**Hand-over after the visit to the joint purchasing office for public warehouses**

They buy for hospital stores, civil protection depots and school suppliers. They want a mobile pallet stretch wrapping robot: a battery machine that drives round a standing pallet and wraps it in film. Many sites share one machine among several halls, so a fixed wrapper is no use. The framework tender covers 300 a year.

What they need:

- Loads from 800 x 800 to 2,400 x 1,200 mm, up to 2,200 mm high, without floor marks or teaching. The film must also grip the pallet, which is 144 mm high.
- A 1,200 x 800 mm load, 1,800 mm high, wrapped within 4 minutes.
- Their stock film: 500 mm wide, 76 mm core, rolls up to 280 mm across and 20 kg. One metre off the roll must cover at least 3 m on the load, with standard and with weaker recycled film.
- 3.5 hours of steady wrapping per charge, 24 V like their other trucks, recharged within 10 hours from a 230 V socket.
- Open halls with people about and no fence. If the front meets someone, it must stop before anything rigid reaches them. EN 415-6 applies.
- Level concrete, dusty halls, motors to IP54.
- Passes 3,200 mm door heads and 1,600 mm passages with film loaded. Travels between sites in a lorry 2,400 mm high inside.
- At most 550 kg, for the tail lift. Their trucks lift it with forks of 120 x 40 mm.
- Site fitters do the repairs. Bearings, chains and other wear parts must be standard types with several sources.

The tender ceiling is 9,000 euros a machine, which leaves us about 5,500 euros to build it. Lowest price wins among compliant bids. Processes and suppliers are open.

The designer's answer:

**Going round a load nobody has measured**

The robot has to find its way round any load without teaching. A laser scanner with a steering motor would do it, but both cost money, and the build price is 5,500 euros. I let the load steer instead. A feeler wheel on an arm rolls along the pallet on the robot's right, and a spring turns the front axle toward it. Steering then needs no motor, encoder or map.

The wheelbase is 760 mm and the right lock 45 degrees. On full lock the feeler tyre's inner side runs on a circle of 305 mm radius, so the lock can follow something about 610 mm across. The smallest load is 800 mm. The spring has a rate of 3.4 N/mm. Straight ahead it is stretched 186 mm and pulls 640 N on a 90 mm lever, which gives 57 N m, or about 170 N at the feeler. At its lowest setting the tyre touches between 45 and 135 mm above the floor, so it presses on the pallet and not on the goods.

The pivot runs in two 6905 ball bearings, with needle thrust bearings for the weight. A rubber buffer behind the arm ends the swing to the right, and one on a post ends it to the left. A proximity sensor counts corners, so the control knows the laps.

**Driving, and stopping before the legs**

I rate the robot at 430 kg. Adding up the pieces gives nearer 470, so I size the drive for 490 kg with a film roll on. Rolling takes about 490 x 9.81 x 0.02 = 96 N. One 500 W motor on a differential transaxle gives 38 N m at the axle; on 260 mm wheels that is 38 / 0.13 = 292 N. The rest is for film pull and acceleration. Two wheel motors would need matched control in every bend, and the differential does that for nothing.

For people in the way I choose a hoop of 1.2 mm spring steel ahead of the front wheels. It keeps two wires taut, and their switches open on slack and on pull. The hoop can give 228 mm before anything rigid meets the tiller post. The 8 N m brake acts through 26:1, so it holds with 8 x 26 / 0.13 = 1,600 N, or 3.3 m/s². From 45 m/min the robot runs 37 mm during the 50 ms of relay and brake, then 86 mm more. On full lock with the carriage up I estimate 220 mm. With 8 mm to spare that is too close, so the control must hold the robot to 38 m/min on an open floor, and the key switch may free up to 60 m/min for fenced areas only. The model still has 45 and 90 m/min.

**A tall mast on a narrow base**

The film must reach 2,200 mm. With 1,850 mm of lift its lower edge starts at 92 mm and its upper edge ends at 2,442 mm. The mast is 260 mm square and holds rails, chain, cable carrier and the lift's gearbox. An aluminium extrusion of that size needs a costly die, so I fold two halves from 2.5 mm steel and weld them. The rails inside are small aluminium channels, sawn from lengths extruded to our section, and acetal rollers run in them.

A screw of this length costs more than a chain, so an 08B chain lifts the carriage. Carriage and film weigh about 86 kg, or 845 N. The 340 W worm gearmotor gives 1,900 N at 5 m/min, and a spring brake holds it.

In right-hand bends the robot wants to tip outward. Twelve steel plates, 36 kg together, lie on the right, inside the circle, and more lie over the front axle. The batteries help too: two sealed lead units of 12 V 120 Ah weigh 86 kg. Lithium would be lighter and dearer, and I would have to put the weight back as ballast. The control must also hold the robot to 60 m/min, at any carriage height; so far it only keeps to 70 m/min above 1,000 mm.

The mast stands 2,700 mm high, too tall for the lorry. It turns on a bolt behind its foot. With carriage, motor cover, one plug and three screws off, it folds back, and the tiller is then the highest point at 1,050 mm.

**Three metres from one**

A plain brake on the roll stretches film far less than threefold, and unevenly. I drive two rubber-coated rollers at different speeds. Gears of 80 and 20 teeth make one metre into 4.0 m; a second pair, 77 and 23, makes 3.35 m for weaker film. An idler gear between them turns both rollers the same way. The spare pair rides on the same shafts and is swapped by hand.

The 280 W gearmotor gives 11 N m at 200 rpm, or 230 W. At full speed the rollers differ by 1.15 m/s, which leaves 200 N to stretch the film. A sprung dancer arm reads the film's slack and sets the motor's speed.

Threading must be easy, so the film is laid straight across both rollers. Three idlers in the carriage door fold it round them as the door shuts. Guards end 4 mm from the idlers where the film enters and leaves. A loose plate under the carriage stops the drives when it meets a foot.

**Making 300 a year**

At this volume dedicated moulds and castings don't pay. Chassis, mast, cabinets and carriage are mainly laser-cut steel, bent and welded, then powder-coated. Pins, journals and bearing seats are turned. The gears are hobbed. The battery cover is the one large piece that curves both ways: I vacuum-form it in ABS, as one raised tool costs far less than an injection mould. Motors, wheels, chains, switches and controls are bought.

Power passes an 80 A fuse, isolator, breaker and two contactors to three motor drivers in the left cabinet. The charger sits in the right one. The steering's cables hang in a loop between two clips. The carriage's cable runs in a carrier inside the mast and ends in a 16-pin plug.

Assembly starts with the welded chassis: transaxle and wheels, pivot, ballast, then the steering frame. Its spring is hooked on slack and drawn up by a screw. The mast is built lying down, raised and lowered onto the deck. The carriage is built on a bench, hooked on a pin and held by four M6 screws. It comes off the same way, with a hoist, as it weighs about 60 kg.

**Against the tender list**

- Load size: the lock suffices by geometry; following corners is to be tested.
- Height: met, 2,442 mm at the roll's upper edge, which leaves room for the film to narrow as it stretches. Grip on the pallet: 52 mm of overlap, less that narrowing; to be tested.
- Wrapping time: a lap is 4.0 + 2π x 0.91 = 9.7 m, or 15.3 s at 38 m/min. About 12.5 laps (four up, four down, the rest at top and bottom) take 190 s. To be tested.
- Film: the reel takes the stock roll. Yield is 3.35 and 4.0 m by gearing; the pull on thick film is to be tested.
- Running time: 2.88 kWh over 3.5 h allows at most 820 W on average, against 1,120 W of motor ratings, and a lead battery emptied that fast yields less than its rated charge. The average draw has to be worked out, then tested.
- 24 V: met, two 12 V batteries in series. Charging: 120 Ah / 15 A = 8 h plus the final taper, to be tested against 10 h.
- Stopping: from 45 m/min it would take 220 of 228 mm at worst, by estimate. The limit of 38 m/min needs at most 220 x 38 / 45 = 186 mm, which must be tested on real floors. Beside the hoop the target is missed: the feeler wheel and its arm reach about 570 mm further out on the right, and no switch stops the robot when they meet someone. They need their own sprung hoop with switches; its give has to be worked out, clear of load and passages, and must cover the stop in right-hand bends too, where the load leaves it least room.
- EN 415-6: missed, as the lift has no fall arrester; it relies on chain, worm and brake. The slide needs a catch that grips the mast if chain or gearbox fails, calculated for the 86 kg. The rest is to be assessed.
- Motors to IP54: met, all three are bought to that rating.
- Door heads: met, 2,900 of 3,200 mm with the beacon. Passages: met, 1,374 of 1,600 mm at the widest steering angle with a full roll.
- Lorry: met, 1,050 of 2,400 mm when folded.
- Mass: met, 430 kg rated and about 470 by sum, against 550.
- Forks: the openings are 154 x 54 mm. Balance on the forks is to be tested, without a film roll.
- Wear parts: met for bearings and chains, all standard sizes; missed for the mast's guide rollers, the acetal bushes, the stretch gears, the rubber roller sleeves and the reel's brake lining, which are made to our drawings. Rollers, bushes and gears must become catalogue types, with both gear pairs still above 3.0; the rails, seats and shafts that they fit have to be worked out with them. Whether sleeves and lining to an open drawing will do is a question for the buyer.
- Cost: not costed; it has to be worked out against the 5,500 euros before the bid. Feeler steering, lead batteries, folded steel and the formed cover serve it.

Tipping is the other weak spot. I estimate a factor of 1.7 at 70 m/min with the carriage at the top, and that needs a trial before delivery. An emergency stop in the bend eats into it, and 90 m/min with the carriage just under 1,000 mm would be worse still: 1.7 x (70 / 90)² = 1.0, or about 1.3 as the weight sits lower. So the control must allow 60 m/min at most, which gives 1.7 x (70 / 60)² = 2.3 with the carriage at the top. That is for a steady bend, without the brake's 3.3 m/s², so the trial must include an emergency stop on full lock at 60 m/min.

Open points, none of them in the model yet:
- Holding up its release: the arm's hoop, the carriage's catch, the speed limits of 38 and 60 m/min.
- Due before the bid: the catalogue wear parts, the average draw, the costing.

design.py (build123d, millimetres) builds the pieces and their assembly, and ends with product, the parts list, where each made piece names the folder of its shop programs. Its other words: bodies: what moves as one, the first standing still; joins: how the copies of a body hold; joints: a tree, each at 0 in the pose drawn; stops: copies that meet at the end of a range; couples: gears, screws, belts and cables; followers: pushed along until they touch; rolls: how it runs on the floor; springs: their two ends; cables: drawn only; order: each copy with the way it comes from, and how far; show: about six seconds of the product at work; along: threaded on before the wire is fixed; yearly: how many are made in a year; spec: the ratings, loads, sizes and flows of such a product; drives: what moves each axis; tools: tool points with their payload; tolerances: datums, sizes and fits that matter, by piece. Part 1 of 6:

FILE: design.py
"""Mobile pallet stretch wrapping robot. x runs forward from the rear axle, y to the left, z up from the floor."""
from functools import cache
from math import acos, asin, atan2, cos, degrees, dist, pi, radians, sin, tan

from build123d import *


# ---- Chassis
REAR, NOSE_X, HALF = -120, 520, 360  # rear face, centre of the round nose, half the width
DECK_Z, DECK_T, SKIRT_T, WALL_T = 280, 6, 4, 6
UNDER = DECK_Z - DECK_T
INNER = HALF - SKIRT_T
SKIRT_Z, BAND_Z, SKIRT_FRONT, ARCH_R = 15, 200, 500, 138
ARM_NOTCH = 400  # the right skirt ends here, a finger's width behind the feeler arm when that has squeezed its buffer
FORK_W, FORK_H, FORK_WALL, FORK_XS, FORK_MITRE, FORK_SHORT = 160, 60, 3, (260, 610), 15, 334
FORK_Z = UNDER - FORK_H / 2
AXLE_PLATE_Y, WALL_Z, FRONT_WALL_X = 280, 60, 328  # inner walls
WHEEL_D, WHEEL_W, RIM_D, WHEEL_Y, HUB_L, AXLE_D = 260, 70, 190, 292, 58, 20
AXLE_Z = WHEEL_D / 2
AXLE_PILOT, AXLE_BOLTS = 62, [(x, z) for x in (-32, 32) for z in (-32, 32)]
AXLE_TUBE, AXLE_TUBE_END = 50, -205  # the right wheel's seat is centred on the transaxle's tube, and floats in its plate until it is bolted
AXLE_SEAT_BOLTS = [(45, 0), (0, 45), (-45, 0), (0, -45)]
AXLE_END, AXLE_L, AXLE_BEARINGS = -150, 199, (70, 130)  # the right wheel's own shaft
AXLE_KEYS = ((2, 58), (146, 196))  # DIN 6885 keys 6 x 6, from and to along that shaft; the brake's 104 N m puts 83 and 95 MPa on them
HUB_BUSH_D, HUB_BUSH_HEXAGON = 34, (36, 16, 50)  # the keyway lies in a steel bush that is cast into the wheel
DECK_CABLE, WALL_CABLE, EARTH_AT = (100, 215), (150, 150), (-20, -230)
DECK_OPENINGS = [((-100, 120), (-105, 105)), ((375, 495), (-170, 170)), ((560, 670), (-170, 170))]  # under the mast foot's screws and the batteries
HAND_HOLE = (35, 140), (-262, -168)  # in the right cabinet, over the brake's release lever
GUIDES = [(400, 349), (400, -349), (NOSE_X + 349, 0)]  # pegs inside the cover
PEG_D, PEG_H, CLEAT, CLEAT_T = 12, 40, 60, 12  # forks on the cover drop over the two side pegs

# ---- Batteries and ballast
BATTERY, BATTERY_XS, STUD_X, STUD_L = (174, 407, 216), (435, 625), 530, 245
BATTERY_STOP, BATTERY_PLAY, POLE_Y, FUSE_XS, FUSE_H = (120, 5, 20), 2, 173.5, (31, 59), 26
# The side ballast lies on the right, inside the robot's circle, against tipping outward
BALLAST_A, BALLAST_A_AT, BALLAST_A_HOLES, A_STACK = (210, 115, 16), (457, -272), (-72, 38), 12
BALLAST_B_X, BALLAST_B_R, BALLAST_B_T, BALLAST_B_HOLES, B_STACK = 720, 338, 10, [(765, 160), (765, -160)], 6
BALLAST_A_BOLTS = [(BALLAST_A_AT[0] + x, BALLAST_A_AT[1]) for x in BALLAST_A_HOLES]

# ---- Cabinets and covers
THIN = 1.5
CAB_FRONT, CAB_BREAK, CAB_TOP, CAB_LOW, CAB_Y, DOOR_DEPTH = 340, 140, 730, 655, 146, 18
CAB_EDGE = HALF - DOOR_DEPTH - 1
CAB_SIDE = [(REAR, DECK_Z), (CAB_FRONT, DECK_Z), (CAB_FRONT, CAB_LOW), (CAB_BREAK, CAB_TOP), (REAR, CAB_TOP)]
CAB_SCREWS = [(x, y) for x in (REAR + 20, CAB_FRONT - 20) for y in (180, 308.5)]
CAB_POSTS = [(x, z) for x in (-85, 260) for z in (322, 650)]
CAB_PORTS = [(306, 335), (306, 560)]
MAST_PLUG = (210, 500)  # on the left cabinet's wall, under the motor cover
# The mains inlet faces the right door, clear of the carriage; the door stands open while the batteries charge, and airs the charger
MAINS_Z, INLET_AT, INLET_RIM, INLET_PLATE_T = 696, (-60, -250), 28, 2
CAB_STUD_Y, DOOR_STUD_X = -290, -85  # earth studs
PLATE_Y = CAB_Y + 12  # back of the wiring plate
HINGE_X, HINGE_Y, HINGE_ZS, DOOR_OPEN = REAR - 6, CAB_EDGE + 0.5, (370, 640), 110
HINGE_SCREWS = [(10, 8), (10, 21)]  # from the hinge's middle, along the leaf and along the pin
LATCH_X, LATCH_Z, LATCH_SCREWS = 263, 438, (-20, 110)
SLOPE = degrees(atan2(CAB_TOP - CAB_LOW, CAB_FRONT - CAB_BREAK))
MOTOR_COVER_L, MOTOR_COVER_SCREWS, ISOLATOR_AT = 208, (30, 178), 140
COVER_REAR, COVER_TOP, COVER_SIDE, COVER_NOSE, COVER_CREST, COVER_EDGE = 342, 668, 650, 606, 550, 14
COVER_WALL = 3
COVER_DRAFT = 1  # upright walls lean in
GRIP_X, GRIP_Z, GRIP_PITCH = 418, 515, 96

# ---- Steering group: u forward and v left of the pivot, with the wheels straight
PIVOT_X, STEER_RIGHT, STEER_LEFT = 760, 45, 60
SLEEVE_Z, SLEEVE_L, SLEEVE_D, SLEEVE_PLATE_T = 214, 92, 60, 8
SLEEVE_SCREWS = [(x, y) for x in (-28, 28) for y in (-28, 28)]
POST_D, POST_TOP, FLOOR_Z, FLOOR_T = 50, SLEEVE_Z - 8, 25, 5
FLOOR_TOP = FLOOR_Z + FLOOR_T
FRONT_WHEEL_D, FRONT_WHEEL_W, FRONT_WHEEL_V = 150, 50, 85
HOOP_Z, HOOP_H, HOOP_HALF, HOOP_REAR, HOOP_R, HOOP_LAP = 20, 95, 333, -330, 270, (-60, 10)
BUMPER_T, BUMPER_FRONT, BUMPER_R = 1.2, 529, 297
BUMPER_SCREWS = [(u, z) for u in (-43, -7) for z in (40, 95)]
BRACKET_SCREWS, BRACKET_EYE = (72, 100), (18, 23)
# The hoop's own spring keeps two wires taut; their switches open when a wire goes slack or is pulled
BUMPER_SWITCH_AT, WIRE_Z, WIRE_ROD_L, WIRE_TRAVEL = (165, 62), 48, 105, 3
CAM_Z, CAM_T, CAM_TAB, TAB_HALF, TAB_R, TAB_SECTOR = 160, 8, 141, 15, 110, 25  # the tab is the corner sensor's flag, the spring's arm the left stop
BUFFER_AT, STOP_POST_D, STOP_POST_Z, STOP_RUBBER_D, STOP_PAD, PAD_AT = 85, 35, 156, 60, (36, 8, 14), 70
SPRING_ARM, SPRING_ARM_HALF, SPRING_ANGLE, SPRING_ANCHOR, SPRING_Z, SPRING_PIN_D = 90, 20, 285, (250, -193), 187, 14
STEER_SPRING = dict(wire=5, outer=36, active_coils=62, free_length=375)  # 27 N m at the right stop
DRAW_PIN, DRAW_NECK, DRAW_L, DRAW_LUG, SPRING_LUG = 10, 40, 150, 50, (50, 50, 10)  # the spring is hooked on slack, and drawn up by a screw
SPRING_NOTCH = (-200, -146), 148  # in the front wall
BUNDLE_D, CHEEK_CLIP, DECK_CLIP = 10, (-72, 114), (503, 130)  # the steering's three cables hang in a loop of 420 between these clips
JOG_CABLE_D, JOG_CLIP = 5, (275, 150)  # over the tiller's hinge, midway in the swing of its cable
# Round loads from 800 x 800 to 2,400 x 1,200 the steering swings through 32 degrees right at every corner, so the corner sensor switches there;
# its slot sets 29 to 41 degrees, 39 for the smallest loads
CORNER_STEER, CORNER_R, CORNER_SLOT, CORNER_SENSOR_L, SENSOR_GAP = 32, 100, (-5, 16), 80, 2
TILLER_U, TILLER_Z, TILLER_FOOT, TILLER_KNEE, TILLER_LEAN, TILLER_NECK, TILLER_SWING = 256, 95, 60, 640, 45, 545, 60
TILLER_TUBE, TILLER_SCREWS = (70, 50, 3), (165, 205, 245)
CHEEK_V, CHEEK_T, CHEEK_TOP, BAR_D = 27.6, 6, 175, 16
CHEEK_FRONT, FLOOR_FRONT, FOOT_STOP = 288, 272, 28  # nothing rigid stands ahead of the tiller post, so the hoop gives 228
TILLER_LUG, TILLER_LUG_V, TILLER_LUG_T, TILLER_LUG_PIN, TILLER_ANCHOR = (-52, TILLER_Z + 8), 3, 6, 8, (90, 60)
TILLER_SPRING = dict(wire=4.5, outer=30, active_coils=19, free_length=132)  # it lifts the tiller back from any angle
TILLER_BUFFER, TILLER_BUFFER_Z = (15, 40, 30), TILLER_Z + 66  # a rubber pad of 80 Shore A on the post takes the tiller when it is let go
TILLER_SENSOR, TILLER_PORT_Z, JOG_BUTTONS, CAP_T, CAP_SCREW = (TILLER_U - 23, 140), 290, [(-13, 0), (13, 0)], 2, 13
RIB_U, RIB_TOP, RIB_END = -96, 100, -325.6  # from the cheeks to the band, under the feeler arm
LOOP_D, LOOP_R, LOOP_AT, LOOP_SPAN, LOOP_WIDE, LOOP_SLANT = 20, 40, 525, 140, 190, 15
ARM_ANGLE, ARM_OFFSET, FEELER_S = 45, -285, 757  # the arm points 45 degrees right; s runs along it
ARM_TUBE, ARM_ROOT, ARM_RISER = 50, 40, 420  # root of the arm
# The right stop is a rubber buffer behind the arm; it takes the 37 J of the steering let go from straight ahead in 21 mm
ARM_BUFFER, ARM_BUFFER_Y, ARM_BUFFER_STUD = (50, 60), -325, 28
BUFFER_BRACKET_T, BUFFER_BRACKET_H, BUFFER_BRACKET_R = 8, 70, 20
ARM_TOP, ARM_W, ARM_H, ARM_T, ARM_BOLTS, ARM_SLOTS = 275, 79, 46, 4, (445, 515), (560, 620, 680)
HEAD, HEAD_BOLT = (80, 70, 40), -32
FEELER_D, FEELER_W, FEELER_RIM, FEELER_Z, FEELER_SHAFT, FEELER_HUB, FEELER_RISE = 340, 90, 190, 90, (50, 400), 62, 85

# ---- Mast
MAST_X, MAST_W, MAST_CHAMFER, MAST_T, MAST_TOP, FOOT_T, LIP_Y = 10, 260, 30, 2.5, 2700, 10, 62
MAST_Z = DECK_Z + FOOT_T
MAST_FRONT, MAST_Y = MAST_X + MAST_W / 2, MAST_W / 2
MAST_IN = MAST_Y - MAST_T
MAST_SLIP = MAST_IN - 0.4  # half the width of what slides into the welded and coated mast
FOOT_SCREWS = [(MAST_FRONT + 20, y) for y in (-128, 0, 128)]
KNUCKLE, KNUCKLE_D, KNUCKLE_L = (REAR - 17.5, DECK_Z + 5), 25, 180
LUG_Y, LUG_R = KNUCKLE_L / 2 + 8.5, 15
RAIL_X, RAIL_W, RAIL_GAP, RAIL_TIP, RAIL_BACK, RAIL_TOP = -60, 54, 44.6, 100, 8, 2672
RAIL_SCREWS = (560, 1070, 1580, 2085, 2660)
STRIP_Y, STRIP_Z, STRIP_SCREW_Y = (10, 98), (320, 2690), 80  # the slot between them is too narrow for a hand
STRIP_SCREWS = [345 + 464 * i for i in range(6)]
BRIDGE_SCREWS, TOP_SCREWS, TOP_FRONT_SCREWS, TOP_T = [(18, 2342), (18, 2446)], [(3, 2684), (81, 2684)], (-55, 55), 4
SEAT_ZS, WINDOW_TOP = (900, 1500, 2100), 455
BEACON_AT, EYE_AT = (80, -70), (-35, 0)  # the eye raises the mast on its hinge; the robot is lifted by its fork tubes
LIFT = 1850
CHAIN_X, DRIVE_Z, LIFT_PITCH, LIFT_TEETH, LIFT_LINKS = 20, 350, 12.7, 17, 344  # ISO 606 chain 08B
IDLER_Z = DRIVE_Z + (LIFT_LINKS - LIFT_TEETH) * LIFT_PITCH / 2
LIFT_R = LIFT_PITCH / 2 / sin(pi / LIFT_TEETH)
CHAIN_BACK = CHAIN_X - LIFT_R - 5.9
LIFT_MOTOR_SCREWS = [(x, y) for x in (-15, 65) for y in (36, 92)]
BRIDGE_X, BRIDGE_Z, BRIDGE_T, BLOCK_Y, TENSION_X = 70, (2315, 2500), 5, 25, 45
BLOCK_Z, BLOCK_SCREWS, TAKE_UP, NUT_PLATE_T = (-50, 30), (-38, -18), 8, 8  # its screws are reached from the rear, behind the side cover
BLADE_T, BLADE_Z, ROLLER_ZS, ROLLER_D, ROLLER_Y = 10, (350, 786), (385, 751), 44, 95
ANCHOR_Z, CLAMP_GAP, ANCHOR_SCREWS = 495, 20, [(y, z) for y in (-17, 17) for z in (-15, 15)]
BUFFER_D, BUFFER_L, LIFT_BUFFER_X = 30, 60, -88
LOWER_SWITCH_Y, UPPER_SWITCH_Y = -45, 45  # the upper lift switch stands on the left, clear of the carriage cable
SWITCH_PITCH, SWITCH_H, SWITCH_TRAVEL, SWITCH_SPARE = 20, 81, 20, 4  # the slide meets each plunger 16 ahead of its buffer
HANG_X, HANG_ZS, HANGER_Z, HANGER_D, HOOK_DROP = -150, (380, 452, 528, 600), 496, 12, 12  # the carriage hooks on a pin, and four M6 screws hold it
BLADE_NECK, BLADE_SLOPE = (REAR + 16, 670), 34
DUCT_D, DUCT_WALL, DUCT_R, DUCT_LEGS = 15, 1, 40, (56, 40)  # it leads the carriage cable through the middle of the slot
LUG_CLIP, FRAME_CLIP, CLIP_TAB = (-141, 565), (-270, 330), 14
LOOM, SEAT_EDGE, SEAT_T = (90, -5), 105, 4  # the mast's cables, clipped to the edge of each fixing seat
CARRIER_Y, CARRIER_XS, CARRIER_ENDS, CARRIER_SCREWS = -50, (-20, 90), (770, 1540), (-7, 7)
PANEL_Z, PANEL_H, PANEL_TURN, PANEL_Y = 1550, 464, 12, 222
PANEL_FIXINGS = [(x, PANEL_Z + z) for x in (-20, 85) for z in (-190, 190)]
PANEL_PORT, PANEL_SCREWS = (50, 1420), (-190, 190)
SCREEN_AT, SCREEN_SCREWS = (0, 122), [(x, y) for x in (-70, 70) for y in (-73, 73)]
GAUGE_AT, RESET_AT, POWER_AT, START_AT, STOP_AT, LOCK_AT = (-48, -17), (48, -17), (-48, -90), (48, -90), (0, -172), (0, -212)

# ---- Film carriage, at the bottom of its travel
CAR_FRONT, CAR_REAR, CAR_LEFT, CAR_RIGHT, CAR_T = -178, -370, 110, -300, 3
BASE_Z, UPPER_Z, PLATE_T = 40, 632, 8  # the safety plate under the base rides 25 over the floor, higher than skirts and bumper
BASE_TOP, UPPER_TOP = BASE_Z + PLATE_T, UPPER_Z + PLATE_T
HOOD_X, HOOD_Y, HOOD_Z, HOOD_SCREWS = (-372, -176), (-315, 114), (629, 735), (-357, -212)
SIDE_PLATE_X, SIDE_PLATE_Z, SIDE_PLATE_T, SIDE_SCREWS = (-236, -184), (BASE_TOP + 8, HOOD_Z[0] - 2), 2, [(-197, z) for z in (130, 345, 560)]
# With the door shut, the film goes in and out by slots too narrow for a finger, between an idler and a guard that stands square to it
NIP_GAP, NIP_GUARD_T, NIP_GUARD_BEND = 4, 2, 30
MODULE, TEETH, IDLER_TEETH, BACKLASH, GEAR_W = 2, ((20, 80), (23, 77)), 30, 0.2, 16  # 300% and 235% stretch
LEVEL, LEVELS, STACK_Z, STUD_PILOT = 18, 3, 651, 12
# The spare pair of gears rides on the same shafts and is swapped by hand, and the idler gear's stud then goes into its other hole;
# The film leaves the reel's rear and is laid across both rubber rollers, behind the dancer and round the exit idler. As the door shuts, its three
# idlers fold the web into a W, 160 degrees round each roller; an idler gear makes both rollers turn the same way.
SLOW, FAST = (-286, 19), (-286, -110)
STRETCH_TUBE, STRETCH_Z, COAT_D, COAT_Z = (60, 3), (74, 606), 70, (80, 604)
SEAT_H, SEAT_DEPTH = 16, 13.5  # a roller stands on its lower bearing; the upper one floats 1.5 in its seat
JOURNAL_D = 22.06  # pressed into the plugs' 22 bores, which are reamed in line after welding
SEAT_SCREWS = [(29 * cos(radians(a)), 29 * sin(radians(a))) for a in (0, 120, 240)]
STRETCH_PITCH, STRETCH_TEETH, STRETCH_SPAN, STRETCH_ANGLE = 9.525, (12, 23), 76.8, 39  # ISO 606 chain 06B, 34 links
STRETCH_MOTOR_SCREWS, MOTOR_SLIDE = [(x, y) for x in (-23, 23) for y in (-23, 23)], (-1, 4)  # the motor slides in slots to tension the chain
IDLER_D, IDLER_L, IDLER_LOW, SHORT_PIN, LONG_PIN = 38, 536, 72, 4, 24
DANCER, DANCER_ARM, DANCER_ANGLE, DANCER_SWING, ARM_PLATE_T, ARM_PLATE_R = (-295, -204), 61, 228, 30, 5, 13
DANCER_BAR, DANCER_BAR_D = (35, 35), 16  # the web crosses the dancer's axis, so this bar ties its two arms
DANCER_CAM_Z, DANCER_TAIL, DANCER_STOP, DANCER_POST, DANCER_SPRING_Z = 650, 60, 40, (-200, -295), 674
DANCER_SPRING = dict(wire=2, outer=14, active_coils=35, free_length=97)
DANCER_BUFFER, DANCER_BUFFER_AT, BUFFER_PIN = 36, 55, (12, 30)  # when the film is cut, the lower arm falls back on a rubber ring of 80 Shore A
EXIT_IDLER = (-328, -340)
DOOR_IDLERS = [(-320, 66), (-235, -10), (-245, -156)]
FINGER, FINGER_ROOTS = 14, [(40, 100), (-66, -12), (-190, -137)]  # fingers of the door's flanges carry them past the rollers' journals
GATE, GATE_Y, GATE_T, GATE_LIP, GATE_OPEN, GATE_TUBE = (-352, 90), (-200, 106), 2, 36, 90, (27, 3)  # the carriage door's pivot
GATE_EDGE = (CAR_REAR + 14, GATE_Y[0] + GATE_T)  # the end of the lip along the door's free side
TIE_SCREWS = [(CAR_FRONT - CAR_T - 10, y) for y in (-44, -18)]  # the upper plate holds the frame behind the lug
PILLARS = [GATE, (-198, -232), (-198, -85)]
HANDLE_Z, HANDLE_YS = 465, (-140, -10)
BOLT_AT, BOLT_SECTION, BOLT_SCREWS, BOLT_THROW, BOLT_RAMP = (CAR_REAR - 12, -172), (16, 8), [(-15, 57), (15, 57)], 10, 30
PLUG_Y, PLUG_Z, PLUG_SCREWS, PLUG_WINDOW = -268, 135, (-60, 60), ((-266, -196), (55, 268))  # the plug's hood comes out through the window
SENSOR_Y, SENSOR_SCREWS, PHOTOCELL, DANCER_SENSOR_L = -262, (-320, -279), (-263, 690), 50
GATE_SWITCH, UPPER_CABLE, SENSOR_CABLE = (-238, -160), (-198, -195), (-305, 712)
# A loose plate hangs under the base; whatever lifts it works one of two switches, which stop the drives; the panel's key switch then raises the carriage
GUARD_T, GUARD_STROKE, GUARD_GUIDES = 3, 12, [(-205, -280), (-195, 95), (-340, 205), (-343, -300)]
GUARD_SWITCHES, GUARD_SWITCH_SCREWS, GUARD_SWITCH_TRAVEL = [(-240, -205), (-290, 165)], [(-14, 0), (14, 0)], 14
REEL, CORE_D, REEL_DISC, SPINDLE_D, SPINDLE_Z, RING_ZS = (-305, 255), 75, 86, 17, (58, 457), (393, 419)  # for a 76 mm film core
CORE_SEAT, LOWER_RING_H = 29, 64  # the film's lower edge runs 92 over the floor, on the pallet
THRUST_Z = BASE_TOP + 15 + LOWER_RING_H
CORE_WEDGE = 77.4  # the core jams on the lower ring's taper, and so turns the brake
DISC_SCREWS = [(34 * cos(radians(a)), 34 * sin(radians(a))) for a in (0, 120, 240)]
REEL_SPRING = dict(wire=2.5, outer=26, active_coils=5, free_length=48, fitted_length=32)

# ---- Wiring plate
DIN_ZS, DIN_X, DIN_L, DIN_SCREWS = (612, 490), 35, 250, (-110, 110)
PLC_X, EXPANSION_X, ANALOGUE_X, SAFETY_X = -15, 63, 109, 144
MAIN_X, CONTROL_X, CONTACTOR_XS, FUSES_X, TERMINALS_X = -71, -43, (-10, 36), 86, 137
DRIVERS, DRIVER_SCREWS = [(x, 362) for x in (-25, 88, 201)], (-48, 48)
BOARD_AT, BOARD, BOARD_HOLES = (215, 520), (80, 110), [(x, y) for x in (-35, 35) for y in (-50, 50)]
CHARGER_AT, CHARGER_SCREWS = (88, 475), [(x, y) for x in (-135, 135) for y in (-60, 60)]

# ---- Standard parts
BEARINGS = {6002: (15, 32, 9), 6004: (20, 42, 12), 6005: (25, 47, 12), 6201: (12, 32, 10), 6203: (17, 40, 12), 6204: (20, 47, 14), 6905: (25, 42, 9)}
PRESS_FIT = 0.02  # interference of a pressed bearing ring
CLIPS = {15: (14.3, 21, 1), 16: (15.2, 22, 1), 20: (19, 27, 1.2), 25: (23.9, 33, 1.2)}  # DIN 471: groove, outside, thickness
BORE_CLIPS = {32: (33.7, 26.5, 1.2), 42: (44.5, 35.5, 1.75)}  # DIN 472: groove, inside, thickness
CLEAR = {3: 3.4, 4: 4.5, 5: 5.5, 6: 6.6, 8: 9, 10: 11, 12: 13.5, 16: 17.5}
HEADS = {3: (5.5, 2.5), 4: (7, 3), 5: (8.5, 4), 6: (10, 5), 8: (13, 6), 10: (16, 8), 12: (18, 10)}  # cap head and key
BUTTONS = {3: (5.7, 1.65, 2), 4: (7.6, 2.2, 2.5), 5: (9.5, 2.75, 3), 6: (10.5, 3.3, 4), 8: (14, 4.4, 5)}
CLINCH = {3: (4.2, 6.3, 1.5), 4: (5.4, 7.9, 2), 5: (6.4, 8.7, 2), 6: (8.7, 11, 4)}  # self-clinching nuts: shank, body, height
NUTS = {5: (8, 4.7), 6: (10, 5.2), 8: (13, 6.8), 10: (16, 8.4), 12: (18, 10.8), 16: (24, 14.8)}


# ---- Places
def polar(r, angle, centre=(0, 0)):
    return centre[0] + r * cos(radians(angle)), centre[1] + r * sin(radians(angle))


def moved(points, by):
    return [(x + by[0], y + by[1]) for x, y in points]


WAYS = {"+z": Plane.XY, "-z": Plane((0, 0, 0), (1, 0, 0), (0, 0, -1)), "+x": Plane.YZ, "-y": Plane.XZ,
        "-x": Plane((0, 0, 0), (0, -1, 0), (-1, 0, 0)), "+y": Plane((0, 0, 0), (-1, 0, 0), (0, 1, 0))}


def at(x=0, y=0, z=0, way="+z", spin=0):
    """A place whose z points that way; where z lies level, its y points up."""
    return Pos(x, y, z) * WAYS[way].location * Rot(0, 0, spin)


def spot(frame, *point):
    return tuple((frame * Pos(*point)).position)


def heading(frame, *way):
    return tuple((frame * Pos(*way)).position - frame.position)


def between(a, b, pins, wire, axis=(0, 0, 1)):
    """Place and length of a spring whose loops lie round two pins of these diameters, which point along the axis."""
    way, (behind, beyond) = (Vector(b) - Vector(a)).normalized(), [(pin + wire) / 2 for pin in pins]
    return Plane(Vector(a) - way * behind, x_dir=Vector(axis).cross(way), z_dir=way).location, (Vector(b) - Vector(a)).length + behind + beyond


def bearing_of(start, end):
    return degrees(atan2(end[1] - start[1], end[0] - start[0]))


def idler_gear_at(pair, side):
    """Where the idler gear meshes with both gears of a pair."""
    small, big = (MODULE * (teeth + IDLER_TEETH) / 2 for teeth in pair)
    span = SLOW[1] - FAST[1]
    return polar(big, -90 + side * degrees(acos((big ** 2 + span ** 2 - small ** 2) / (2 * big * span))), SLOW)


def in_mesh(centre, teeth, mate, mate_teeth, mate_spin):
    """How far a gear is turned to mesh with its mate."""
    toward = bearing_of(mate, centre)
    return (toward + 180 + (mate_teeth * (toward - mate_spin) - 180) / teeth) % (360 / teeth)


SIDES = ((1, "+y"), (-1, "-y"))
STEER = at(PIVOT_X, spin=-STEER_RIGHT)  # the spring holds the steering on its right buffer
TILLER = STEER * Pos(TILLER_U, 0, 0)
NECK = TILLER * Pos(0, 0, TILLER_KNEE) * Rot(0, -TILLER_LEAN, 0)
ARM = STEER * Rot(0, 0, -ARM_ANGLE) * Pos(0, ARM_OFFSET, 0)
FEELER = ARM * Pos(FEELER_S, 0, 0)
AXLE = at(0, AXLE_END, AXLE_Z, "-y")
PANEL = at(MAST_X, PANEL_Y, PANEL_Z, spin=-PANEL_TURN) * at(way="+y")
MOTOR_COVER = Pos(CAB_BREAK, 0, CAB_TOP) * Rot(0, SLOPE, 0) * at(3, way="-z")
DANCER_ROLLER = polar(DANCER_ARM, DANCER_ANGLE, DANCER)
IDLERS = [EXIT_IDLER, *DOOR_IDLERS, DANCER_ROLLER]
IDLER_ENDS = ((IDLER_LOW, 1, "+z"), (IDLER_LOW + IDLER_L, -1, "-z"))  # each end's height, and the way into the tube
LEFT_STOP = polar(BUFFER_AT, SPRING_ANGLE + STEER_LEFT + degrees(asin((SPRING_ARM_HALF + STOP_RUBBER_D / 2) / BUFFER_AT)), (PIVOT_X, 0))
RIGHT_STOP = (PIVOT_X + ARM_OFFSET - ARM_TUBE / 2 - ARM_BUFFER[1], ARM_BUFFER_Y, HOOP_Z + HOOP_H + ARM_TUBE / 2)  # the foot of the arm's buffer
CORNER_SENSOR = polar(CORNER_R, CAM_TAB - CORNER_STEER - degrees(asin(TAB_HALF / CORNER_R)), (PIVOT_X, 0))
SPRING_ENDS = (*SPRING_ANCHOR, SPRING_Z), spot(STEER, *polar(SPRING_ARM, SPRING_ANGLE), SPRING_Z)
STEER_SPRING_AT, STEER_SPRING["fitted_length"] = between(*SPRING_ENDS, (DRAW_PIN, SPRING_PIN_D), STEER_SPRING["wire"])
DRAW = STEER_SPRING_AT * Pos(0, 0, (DRAW_PIN + STEER_SPRING["wire"]) / 2)  # at the draw screw's pin: y is up, z runs along the spring
TILLER_SPRING_AT, TILLER_SPRING["fitted_length"] = between(spot(STEER, TILLER_ANCHOR[0], 0, TILLER_ANCHOR[1]), spot(TILLER, TILLER_LUG[0], 0, TILLER_LUG[1]),
                                                           (15, TILLER_LUG_PIN), TILLER_SPRING["wire"], heading(STEER, 0, 1, 0))
WIRE_ENDS = [((BUMPER_SWITCH_AT[0], s * BUMPER_SWITCH_AT[1]), (BUMPER_FRONT - BUMPER_T - BRACKET_EYE[1], s * BRACKET_EYE[0])) for s in (1, -1)]
BUMPER_SWITCH_SCREWS = [polar(s * SWITCH_PITCH / 2, bearing_of(switch, eye), switch) for switch, eye in WIRE_ENDS for s in (1, -1)]
STRETCH_MOTOR = polar(STRETCH_SPAN, STRETCH_ANGLE, SLOW)
GEAR_STUDS = [idler_gear_at(pair, side) for pair, side in zip(TEETH, (1, -1))]
DANCER_ENDS = (*DANCER_POST, DANCER_SPRING_Z), (*polar(DANCER_TAIL, 0, DANCER), DANCER_SPRING_Z)
DANCER_SPRING_AT, DANCER_SPRING["fitted_length"] = between(*DANCER_ENDS, (6, 6), DANCER_SPRING["wire"])
DANCER_LEAD = degrees(asin(12 / DANCER_STOP))
DANCER_REST = polar(ARM_PLATE_R + DANCER_BUFFER / 2, DANCER_ANGLE - 90, polar(DANCER_BUFFER_AT, DANCER_ANGLE, DANCER))
DANCER_LIMIT = polar(DANCER_STOP, DANCER_SWING + DANCER_LEAD, DANCER)
GATE_STOPS = [(DOOR_IDLERS[2][0] + FINGER + 6, DOOR_IDLERS[2][1]), (GATE[0] - 30, GATE[1] + GATE[0] - CAR_REAR + 6)]
BAR_OFF = (TILLER_TUBE[0] + BAR_D) / 2
TILLER_BARS = [(TILLER_U - BAR_OFF - TILLER_BUFFER[0], TILLER_BUFFER_Z),  # behind the post's buffer, and under its foot
               polar(TILLER_Z - TILLER_FOOT + BAR_D / 2, -90 - TILLER_SWING, polar(FOOT_STOP, -TILLER_SWING, (TILLER_U, TILLER_Z)))]
MOTOR_COVER_HOLES = [spot(MOTOR_COVER, s, 0, 14)[::2] for s in MOTOR_COVER_SCREWS]
HINGES = [at(HINGE_X, s * HINGE_Y, z, "+z" if s > 0 else "-z") for s in (1, -1) for z in HINGE_ZS]
HANDS = (-1, -1, 1, 1)  # the left hinges are of the other hand, so that all pins point up
GRIPS = [at(GRIP_X, s * (HALF - (GRIP_Z - DECK_Z) * tan(radians(COVER_DRAFT))), GRIP_Z, way) * Rot(-COVER_DRAFT, 0, 0) for s, way in SIDES]
CLEATS = [at(GUIDES[0][0], s * HALF, DECK_Z, way) * Rot(-COVER_DRAFT, 0, 0) * Pos(0, 0, -COVER_WALL - CLEAT_T) for s, way in SIDES]


# ---- Features
CUT = Mode.SUBTRACT


def outline(points, plane=Plane.XY):
    """A closed sketch through the corners; a third number rounds that corner."""
    ends, middles = [], []
    for before, corner, after in zip([points[-1], *points], points, [*points[1:], points[0]]):
        p, r = Vector(corner[:2]), corner[2] if len(corner) > 2 else 0
        a, b = (Vector(before[:2]) - p).normalized(), (Vector(after[:2]) - p).normalized()
        half = radians(a.get_angle(b)) / 2
        ends.append((p + a * (r / tan(half)), p + b * (r / tan(half))))
        middles.append(p + (a + b).normalized() * (r / sin(half) - r) if r else None)
    with BuildSketch(plane) as sketch:
        with BuildLine():
            for (start, end), middle, (onward, _) in zip(ends, middles, [*ends[1:], ends[0]]):
                if middle is not None:
                    ThreePointArc(start, middle, end)
                if (onward - end).length > 1e-6:
                    Line(end, onward)
        make_face()
    return sketch.sketch


def prism(points, z0, z1, plane=Plane.XY, mode=Mode.ADD):
    extrude(outline(points, plane.offset(z0)), z1 - z0, dir=plane.z_dir, mode=mode)


def slab(xs, ys, zs, r=0, plane=Plane.XY, mode=Mode.ADD):
    prism([(xs[0], ys[0], r), (xs[1], ys[0], r), (xs[1], ys[1], r), (xs[0], ys[1], r)], *zs, plane, mode)


def rod(d, z0, z1, points=((0, 0),), plane=Plane.XY, mode=Mode.ADD):
    with Locations(plane), Locations(*[(x, y, (z0 + z1) / 2) for x, y in points]):
        Cylinder(d / 2, abs(z1 - z0), mode=mode)


def holes(d, points=((0, 0),), z0=-1, z1=30, plane=Plane.XY):
    rod(d, z0, z1, points, plane, CUT)


def blind(d, depth, z=0, plane=Plane.XY, point=(0, 0)):
    """A tapped hole that goes down from z, with its core drilled on past the thread."""
    core = d - {4: 0.7, 5: 0.8, 6: 1, 8: 1.25, 10: 1.5, 12: 1.75}[d]
    holes(d, [point], z - depth, z, plane)
    holes(core, [point], z - depth - 0.6 * d, z, plane)


def sunk(d, points, z, plane=Plane.XY):
    """Holes for ISO 10642 screws, whose heads lie in the face at z."""
    with Locations(plane), Locations(*[(x, y, z) for x, y in points]):
        CounterSinkHole(CLEAR[d] / 2, 1.12 * d, 12, 90)


def turned(points, mode=Mode.ADD):
    """Revolves (diameter, z) corners about z."""
    revolve(outline([(p[0] / 2, *p[1:]) for p in points], Plane.XZ), Axis.Z, mode=mode)


def groove(d, z):
    """The DIN 471 groove in a shaft, whose clip starts at z."""
    root, _, t = CLIPS[d]
    turned([(root, z - 0.05), (d + 1, z - 0.05), (d + 1, z + t + 0.05), (root, z + t + 0.05)], CUT)


def slot(width, xs, y, z0, z1, plane=Plane.XY):
    """A slot whose round ends have their centres at xs."""
    slab((xs[0] - width / 2, xs[1] + width / 2), (y - width / 2, y + width / 2), (z0, z1), width / 2, plane, CUT)


def keyseat(d, width, depth, z0, z1):
    slab((-width / 2, width / 2), (z0, z1), (d / 2 - depth, d), width / 2, Plane.YZ, CUT)


def tight_seat(bearing, interference=PRESS_FIT):
    """Bore and depth for a pressed outer ring."""
    return BEARINGS[bearing][1] - interference, BEARINGS[bearing][2]


def keyed_bore(d, width, depth, z0, z1):
    holes(d, z0=z0, z1=z1)
    slab((0, d / 2 + depth), (-width / 2, width / 2), (z0, z1), mode=CUT)


def hexagon(flats, z0, z1, mode=Mode.ADD):
    prism([polar(flats / 2 / cos(pi / 6), a) for a in range(0, 360, 60)], z0, z1, mode=mode)


def folded(points, t):
    """Corners of a bent strip: the sheet lies left of the line, and a third number is a bend's outer radius."""
    line = [Vector(p[:2]) for p in points]
    ways = [(b - a).normalized() for a, b in zip(line, line[1:])]
    near, far = [], []
    for p, given, a, b in zip(line, points, [ways[0], *ways], [*ways, ways[-1]]):
        turn, outer = a.cross(b).Z, given[2] if len(given) > 2 else 2 * t
        radii = (0, 0) if abs(turn) < 1e-6 else (outer, outer - t) if turn > 0 else (outer - t, outer)
        q = p + Vector(0, 0, 1).cross(a + b) * (t / (1 + a.dot(b)))
        near.append((p.X, p.Y, radii[0]))
        far.append((q.X, q.Y, radii[1]))
    return near + far[::-1]


def inset(points, gaps):
    """The anticlockwise polygon with each side moved in by its gap."""
    line = [Vector(p) for p in points]
    normals = [Vector(0, 0, 1).cross((b - a).normalized()) for a, b in zip(line, [*line[1:], line[0]])]
    corners = []
    for i, p in enumerate(line):
        m, n, g, h = normals[i - 1], normals[i], gaps[i - 1], gaps[i]
        det = m.cross(n).Z
        corners.append((p.X + (g * n.Y - h * m.Y) / det, p.Y + (h * m.X - g * n.X) / det))
    return corners


def tray(points, t, heights):
    """A sheet on z = 0 with a flange of that height bent up on each side of the anticlockwise outline."""
    floor = [Vector(p) for p in inset(points, [2 * t if h else 0 for h in heights])]
    prism([(p.X, p.Y) for p in floor], 0, t)
    sides = [b - a for a, b in zip(floor, [*floor[1:], floor[0]])]
    reliefs = [t if heights[i - 1] and heights[i] and sides[i - 1].get_angle(sides[i]) < 45 else 0 for i in range(len(floor))]
    for i, (a, side, h) in enumerate(zip(floor, sides, heights)):
        if h:
            plane = Plane(a + side, x_dir=side.cross(Vector(0, 0, 1)).normalized(), z_dir=-side)
            prism(folded([(0, 0), (2 * t, 0), (2 * t, h)], t), reliefs[(i + 1) % len(floor)], side.length - reliefs[i], plane)


def corners(xs, ys):
    return [(xs[0], ys[0]), (xs[1], ys[0]), (xs[1], ys[1]), (xs[0], ys[1])]


def box_tube(w, h, wall, z0, z1):
    slab((-w / 2, w / 2), (-h / 2, h / 2), (z0, z1), wall + 2)
    slab((wall - w / 2, w / 2 - wall), (wall - h / 2, h / 2 - wall), (z0, z1), 2, mode=CUT)


def mitre(z, angle, keep):
    """Cuts a tube along z by the plane that rises by that angle along x."""
    split(bisect_by=Plane((0, 0, z), z_dir=(-sin(radians(angle)), 0, cos(radians(angle)))), keep=keep)


# ---- Chassis
def make_deck():
    with BuildPart() as part:
        prism([(REAR, -INNER), (NOSE_X + INNER, -INNER, INNER), (NOSE_X + INNER, INNER, INNER), (REAR, INNER)], 0, DECK_T)
        holes(SLEEVE_D + 0.4, [(PIVOT_X, 0)])
        holes(6, [(x, s * y) for s in (1, -1) for x, y in CAB_SCREWS] + [EARTH_AT])
        holes(5, [polar(CLIP_TAB, 0, DECK_CLIP)])
        holes(CLEAR[12], FOOT_SCREWS)
        holes(CLEAR[10], BALLAST_A_BOLTS + BALLAST_B_HOLES)
        holes(12.4, [(STUD_X, 0)])
        holes(40, [DECK_CABLE])
        for xs, ys in [*DECK_OPENINGS, HAND_HOLE]:
            slab(xs, ys, (0, DECK_T), 15, mode=CUT)
    return part.part


def skirt(front):
    with BuildPart() as part:
        prism([(0, SKIRT_Z), (front, SKIRT_Z, 4), (front, BAND_Z, 6), (NOSE_X, BAND_Z), (NOSE_X, DECK_Z), (REAR, DECK_Z), (REAR, AXLE_Z),
               (0, AXLE_Z)], 0, SKIRT_T)
        holes(2 * ARCH_R, [(0, AXLE_Z)])
        w, h = FORK_W / 2 - FORK_WALL, FORK_H / 2 - FORK_WALL
        slab((FORK_XS[0] - w, FORK_XS[0] + w), (FORK_Z - h, FORK_Z + h), (0, SKIRT_T), 2, mode=CUT)
    return part.part


def make_left_skirt():
    return skirt(SKIRT_FRONT)


def make_right_skirt():
    return skirt(ARM_NOTCH)


def make_nose_band():
    w, h = FORK_W / 2 - FORK_WALL, FORK_H / 2 - FORK_WALL
    first, last = (degrees(asin((FORK_XS[1] + s * w - NOSE_X) / INNER)) for s in (-1, 1))
    with BuildPart() as part:
        prism(folded([(0, -HALF), (HALF, -HALF, HALF), (HALF, HALF, HALF), (0, HALF)], SKIRT_T), BAND_Z, DECK_Z)
        for s in (1, -1):  # openings for the forks
            prism([(0, 0), polar(2 * HALF, s * (90 - first)), polar(2 * HALF, s * (90 - last))], FORK_Z - h, FORK_Z + h, mode=CUT)
    return part.part


def make_rear_fork_tube():
    with BuildPart() as part:
        box_tube(FORK_W, FORK_H, FORK_WALL, -INNER, INNER)
        holes(9, [(x - FORK_XS[0], s * y) for s in (1, -1) for x, y in CAB_SCREWS[2:]], -FORK_H, 0, Plane.XZ)  # room for the cabinet screws' tips
    return part.part


def make_front_fork_tube():
    with BuildPart() as part:
        box_tube(FORK_W, FORK_H, FORK_WALL, -HALF, HALF)
        mitre(FORK_SHORT, -FORK_MITRE, Keep.BOTTOM)
        mitre(-FORK_SHORT, FORK_MITRE, Keep.TOP)
    return part.part


def make_rear_wall():
    with BuildPart() as part:
        slab((-AXLE_PLATE_Y - WALL_T, AXLE_PLATE_Y + WALL_T), (WALL_Z, UNDER), (0, SKIRT_T))
    return part.part


def make_front_wall():
    with BuildPart() as part:
        slab((-INNER, INNER), (WALL_Z, UNDER - FORK_H), (0, SKIRT_T))
        holes(40, [WALL_CABLE])
        slab(SPRING_NOTCH[0], (SPRING_NOTCH[1], UNDER), (0, SKIRT_T), 10, mode=CUT)
    return part.part


def make_axle_plate():
    with BuildPart() as part:
        front = FORK_XS[0] - FORK_W / 2
        prism([(REAR + SKIRT_T, WALL_Z), (70, WALL_Z, 20), (front, BAND_Z, 20), (front, UNDER), (REAR + SKIRT_T, UNDER)], 0, WALL_T)
        holes(AXLE_PILOT + 0.4, [(0, AXLE_Z)])
        holes(CLEAR[8], moved(AXLE_BOLTS, (0, AXLE_Z)))
        holes(8, moved(AXLE_SEAT_BOLTS, (0, AXLE_Z)))
    return part.part


def make_sleeve_plate():
    with BuildPart() as part:
        rod(2 * INNER, 0, SLEEVE_PLATE_T, [(NOSE_X, 0)])
        slab((FORK_XS[1] + FORK_W / 2, NOSE_X + HALF), (-120, 120), (0, SLEEVE_PLATE_T), mode=Mode.INTERSECT)
        holes(SLEEVE_D + 0.4, [(PIVOT_X, 0)])
        holes(8, moved(SLEEVE_SCREWS, (PIVOT_X, 0)))
        holes(STOP_POST_D + 0.4, [LEFT_STOP])
        slot(12.5, [CORNER_SENSOR[0] + x for x in CORNER_SLOT], CORNER_SENSOR[1], 0, SLEEVE_PLATE_T)
    return part.part


def make_stop_post():
    """It passes through the sleeve plate, up to the deck."""
    with BuildPart() as part:
        rod(STOP_POST_D, 0, UNDER - STOP_POST_Z)
    return part.part


def make_steering_buffer():
    return tube(STOP_RUBBER_D, STOP_POST_D + 0.1, 30)


def make_buffer_bracket():
    """It spans the corner between the right skirt and the front wall."""
    (x, y, z), t, h, r = RIGHT_STOP, BUFFER_BRACKET_T, BUFFER_BRACKET_H, BUFFER_BRACKET_R
    side = y + ARM_BUFFER[0] / 2 + r
    with BuildPart() as part:
        prism(folded([(x, -INNER), (x, side, r), (FRONT_WALL_X + SKIRT_T, side)], t), z - h / 2, z + h / 2)
        holes(10, [(y, z)], x - t, x, Plane.YZ)
    return part.part


def make_hinge_lug():
    """Its head is round about the bolt, and the mast's rear face swings over it."""
    (x, z), r = KNUCKLE, LUG_R
    with BuildPart() as part:
        prism([(REAR, z - 75), (REAR, z - 14), (x + r, z - 10), (x + r, z + r, r), (x - r, z + r, r), (x - r, z - 40, 14)], 0, 8)
        holes(12.5, [KNUCKLE])
    return part.part


def make_spring_lug():
    """Around the draw screw: y is up."""
    (w, h, t), top = SPRING_LUG, UNDER - FORK_H - SPRING_Z
    with BuildPart() as part:
        prism([(-w / 2, top), (-w / 2, top - h, 15), (w / 2, top - h, 15), (w / 2, top)], 0, t)
        holes(CLEAR[10])
    return part.part


def make_spring_pin():
    low, top = (SPRING_Z - CAM_Z + s * 2.75 for s in (-1, 1))
    with BuildPart() as part:
        turned([(0, 0), (9, 0), (10, 0.5), (10, CAM_T), (18, CAM_T), (18, low), (SPRING_PIN_D, low), (SPRING_PIN_D, top), (18, top), (18, top + 2.5),
                (17, top + 3), (0, top + 3)])
    return part.part


def make_cover_peg():
    with BuildPart() as part:
        rod(PEG_D, 0, PEG_H)
    return part.part


def make_battery_stud():
    with BuildPart() as part:
        turned([(0, 0), (12, 0), (12, STUD_L - 1.2), (9.6, STUD_L), (0, STUD_L)])
    return part.part


def make_battery_stop():
    l, t, h = BATTERY_STOP
    with BuildPart() as part:
        slab((-l / 2, l / 2), (0, t), (0, h))
    return part.part


def make_battery_strap():
    with BuildPart() as part:
        tray(corners((-180, 180), (-36, 36)), 3, (20, 0, 20, 0))
        holes(CLEAR[12], z1=4)
    return part.part


def make_ballast_a():
    l, w, t = BALLAST_A
    with BuildPart() as part:
        slab((-l / 2, l / 2), (-w / 2, w / 2), (0, t), 10)
        holes(12, [(x, 0) for x in BALLAST_A_HOLES])
    return part.part


def make_ballast_b():
    with BuildPart() as part:
        rod(2 * BALLAST_B_R, 0, BALLAST_B_T, [(NOSE_X, 0)])
        slab((BALLAST_B_X, NOSE_X + HALF), (-240, 240), (0, BALLAST_B_T), 8, mode=Mode.INTERSECT)
        slab((NOSE_X, PIVOT_X + 38), (-38, 38), (0, BALLAST_B_T), 38, mode=CUT)
        holes(12, BALLAST_B_HOLES)
    return part.part


def make_axle_shaft():
    a, b = AXLE_BEARINGS[0] + BEARINGS[6004][2], AXLE_BEARINGS[1]
    slip, tight = AXLE_D - 0.03, AXLE_D + 0.01
    with BuildPart() as part:
        turned([(0, 0), (slip - 2, 0), (slip, 1), (slip, AXLE_BEARINGS[0] - 2), (tight, AXLE_BEARINGS[0] - 1), (tight, a), (25, a), (25, b),
                (tight, b), (tight, b + 13), (slip, b + 14), (slip, AXLE_L - 1), (slip - 2, AXLE_L), (0, AXLE_L)])
        for z0, z1 in AXLE_KEYS:
            keyseat(AXLE_D, 6, 3.5, z0, z1)
        blind(8, 20, AXLE_L)
    return part.part


def make_axle_seat():
    root, _, t = BORE_CLIPS[42]
    first, last = AXLE_BEARINGS[0], AXLE_BEARINGS[1] + BEARINGS[6004][2]
    face, mouth, body = AXLE_PLATE_Y + WALL_T + AXLE_END, AXLE_END - AXLE_TUBE_END - 16, AXLE_PILOT - 2
    with BuildPart() as part:
        turned([(AXLE_TUBE + 2, mouth), (body - 2, mouth), (body, mouth + 1), (body, face), (112, face), (112, last + 5), (110, last + 6),
                (43, last + 6), (42, last + 5.5), (42, first - 5.5), (43, first - 6), (AXLE_TUBE, first - 6), (AXLE_TUBE, mouth + 1)])
        for z in (first - t - 0.15, last + 0.05):
            holes(root, z0=z, z1=z + t + 0.1)
        holes(10, AXLE_SEAT_BOLTS, face, last + 6)
    return part.part


def clamp_washer(d, outside):
    with BuildPart() as part:
        rod(outside, 0, 3)
        holes(CLEAR[d])
    return part.part


def make_end_washer():
    return clamp_washer(8, 32)


def make_gear_washer():
    return clamp_washer(6, 22)


# ---- Steering
def make_pivot_sleeve():
    d, w = tight_seat(6905)
    seat = w + 3
    with BuildPart() as part:
        turned([(d + 1, 0), (99, 0), (100, 0.5), (100, 8), (SLEEVE_D, 8), (SLEEVE_D, SLEEVE_L - 1), (SLEEVE_D - 2, SLEEVE_L), (d + 1, SLEEVE_L),
                (d, SLEEVE_L - 0.5),
                (d, SLEEVE_L - seat), (38, SLEEVE_L - seat), (38, seat), (d, seat), (d, 0.5)])
        holes(CLEAR[8], SLEEVE_SCREWS, 0, 8)
    return part.part

def make_pivot_collar():
    with BuildPart() as part:
        turned([(26, 0), (51, 0), (52, 0.5), (52, 4), (41.85, 4), (41.85, 6), (40.85, 6.5), (26, 6.5)])
    return part.part


def make_steering_pivot():
    top = SLEEVE_Z + SLEEVE_L + 8
    with BuildPart() as part:
        turned([(0, FLOOR_Z), (29, FLOOR_Z), (30, FLOOR_Z + 0.5), (30, FLOOR_TOP), (POST_D, FLOOR_TOP), (POST_D, POST_TOP - 1),
                (POST_D - 2, POST_TOP), (24.98, POST_TOP),
                (24.98, top - 1.5), (21.6, top - 0.5), (21.6, top + 2), (24, top + 3.2), (24, top + 16.8), (21.6, top + 18), (0, top + 18)])
        holes(AXLE_D, [(0, FRONT_WHEEL_D / 2)], -POST_D, POST_D, Plane.XZ)
        holes(8, [(0, FRONT_WHEEL_D / 2)], -POST_D, 0, Plane.YZ)
    return part.part


def make_steering_floor():
    v, u, r = HOOP_HALF - SKIRT_T, HOOP_REAR + SKIRT_T, HOOP_R - SKIRT_T
    side = [(u, -v, r), (HOOP_LAP[0], -v), (HOOP_LAP[0], -v + 25, 5), (115, -200, 30), (200, -90, 30), (FLOOR_FRONT, -90, 30)]
    with BuildPart() as part:
        prism(side + [(p[0], -p[1], *p[2:]) for p in side[::-1]], 0, FLOOR_T)
        for s in (1, -1):
            slab((-70, 70), (s * (FRONT_WHEEL_V - 6), s * (FRONT_WHEEL_V + 2 * FRONT_WHEEL_W + 12)), (0, FLOOR_T), 6, mode=CUT)
        holes(130, [(-185, 110), (-200, -50)])
        holes(30.4)
        sunk(5, [(u, -v) for u, v in BUMPER_SWITCH_SCREWS], 0, WAYS["-z"])
    return part.part


def make_steering_band():
    with BuildPart() as part:
        prism(folded([(HOOP_LAP[1], HOOP_HALF), (HOOP_REAR, HOOP_HALF, HOOP_R), (HOOP_REAR, -HOOP_HALF, HOOP_R), (HOOP_LAP[1], -HOOP_HALF)], SKIRT_T),
              HOOP_Z, HOOP_Z + HOOP_H)
        holes(CLEAR[6], BUMPER_SCREWS, -HALF, HALF, Plane.XZ)
    return part.part


def make_stop_plate():
    with BuildPart() as part:
        rod(84, 0, CAM_T)
        prism([(0, -TAB_HALF), (TAB_R, -TAB_HALF, 5), (*polar(TAB_R + 5, TAB_SECTOR), 5), (0, TAB_HALF)], 0, CAM_T, Plane(at(spin=CAM_TAB)))
        slab((0, SPRING_ARM + SPRING_ARM_HALF), (-SPRING_ARM_HALF, SPRING_ARM_HALF), (0, CAM_T), 19, Plane(at(spin=SPRING_ANGLE)))
        holes(POST_D + 0.4)
        holes(10.3, [polar(SPRING_ARM, SPRING_ANGLE)])
    return part.part


def make_stop_pad():
    """It widens the edge that meets the rubber."""
    l, t, h = STOP_PAD
    with BuildPart() as part:
        slab((-l / 2, l / 2), (-t / 2, t / 2), (0, h))
    return part.part


def make_front_axle():
    d, end = AXLE_D - 0.02, FRONT_WHEEL_V + FRONT_WHEEL_W + 5
    with BuildPart() as part:
        turned([(0, -end), (d - 1.6, -end), (d, 0.8 - end), (d, end - 0.8), (d - 1.6, end), (0, end)])
        groove(20, end - 4.8)
        groove(20, 4.8 - end - CLIPS[20][2])
    return part.part


def spacer(bore, outside, length):
    with BuildPart() as part:
        turned([(bore + 0.6, 0), (outside - 0.6, 0), (outside, 0.3), (outside, length - 0.3), (outside - 0.6, length), (bore + 0.6, length),
                (bore, length - 0.3), (bore, 0.3)])
    return part.part


def make_wheel_collar():
    return spacer(AXLE_D + 0.1, 28, FRONT_WHEEL_V - POST_D / 2)


def make_tiller_cheek():
    with BuildPart() as part:
        behind_wheel = [(100, 140, 20), (50, 140, 10), (34, CAM_Z), (-34, CAM_Z), (RIB_U, RIB_TOP), (RIB_U, FLOOR_TOP)]  # up to the stop plate
        undercut = [(TILLER_U + 2, FLOOR_TOP), (TILLER_U + 2, WIRE_Z + 4, 10), (CHEEK_FRONT, TILLER_FOOT + 10, 20)]  # for the bumper's bracket
        prism([*undercut, (CHEEK_FRONT, CHEEK_TOP, 20), (142, CHEEK_TOP, 50), *behind_wheel], 0, CHEEK_T)
        holes(30, [(0, FRONT_WHEEL_D / 2)])
        holes(15.3, [(TILLER_U, TILLER_Z), TILLER_ANCHOR])
        holes(12, [TILLER_SENSOR])
        holes(5, [polar(CLIP_TAB, 270, CHEEK_CLIP), polar(CLIP_TAB, 180, JOG_CLIP)])
        holes(14, [(TILLER_U + TILLER_LUG[0], TILLER_LUG[1])])  # the spring's pin is driven in through here
        holes(BAR_D + 0.1, TILLER_BARS)
    return part.part


def make_floor_rib():
    with BuildPart() as part:
        slab((RIB_END, CHEEK_V + CHEEK_T), (FLOOR_TOP, RIB_TOP), (0, CHEEK_T))
    return part.part


def make_stop_bar():
    with BuildPart() as part:
        rod(BAR_D, -CHEEK_V - CHEEK_T, CHEEK_V + CHEEK_T)
    return part.part


def make_tiller_pin():
    end = CHEEK_V + CHEEK_T + 4.3
    with BuildPart() as part:
        turned([(0, -end), (13.4, -end), (14.95, 0.8 - end), (14.95, end - 0.8), (13.4, end), (0, end)])
        groove(15, end - 3.8)
        groove(15, 3.8 - end - CLIPS[15][2])
    return part.part


def make_tiller_post():
    with BuildPart() as part:
        box_tube(*TILLER_TUBE, TILLER_FOOT, TILLER_KNEE + 30)
        mitre(TILLER_KNEE, TILLER_LEAN / 2, Keep.BOTTOM)
        holes(16, [(0, TILLER_Z)], -30, 30, Plane.XZ)
        holes(CLEAR[6], [(0, z) for z in TILLER_SCREWS], 0, 40, Plane.YZ)
        holes(18, [(0, TILLER_PORT_Z)], -40, 0, Plane.YZ)
    return part.part


def make_tiller_lug():
    (u, z), root = TILLER_LUG, -TILLER_TUBE[0] / 2
    with BuildPart() as part:
        prism([(root, z - 16), (root, z + 14), (u - 10, z + 9, 9), (u - 10, z - 9, 9)], 0, TILLER_LUG_T)
        holes(TILLER_LUG_PIN, [TILLER_LUG])
    return part.part


def make_tiller_buffer():
    t, w, h = TILLER_BUFFER
    with BuildPart() as part:
        slab((-w / 2, w / 2), (-h / 2, h / 2), (0, t))
    return part.part


def make_tiller_neck():
    with BuildPart() as part:
        box_tube(*TILLER_TUBE, -30, TILLER_NECK)
        mitre(0, -TILLER_LEAN / 2, Keep.TOP)
        holes(CLEAR[4], [(0, TILLER_NECK - CAP_SCREW)], -40, 40, Plane.YZ)
    return part.part


CAP_HALF = [size / 2 - TILLER_TUBE[2] - 0.2 for size in TILLER_TUBE[:2]]


def make_tiller_cap():
    """Drawn upside down: z = 0 is flush with the neck's end."""
    w, h = CAP_HALF
    with BuildPart() as part:
        tray(corners((-w, w), (2 - h, h - 2)), CAP_T, (0, CAP_SCREW + 9, 0, CAP_SCREW + 9))
        slab((6 - w, w - 6), (-h, h), (0, CAP_T))
        holes(16.2, JOG_BUTTONS, z1=CAP_T)
        holes(CLINCH[4][0], [(0, CAP_SCREW)], -40, 40, Plane.YZ)
    return part.part
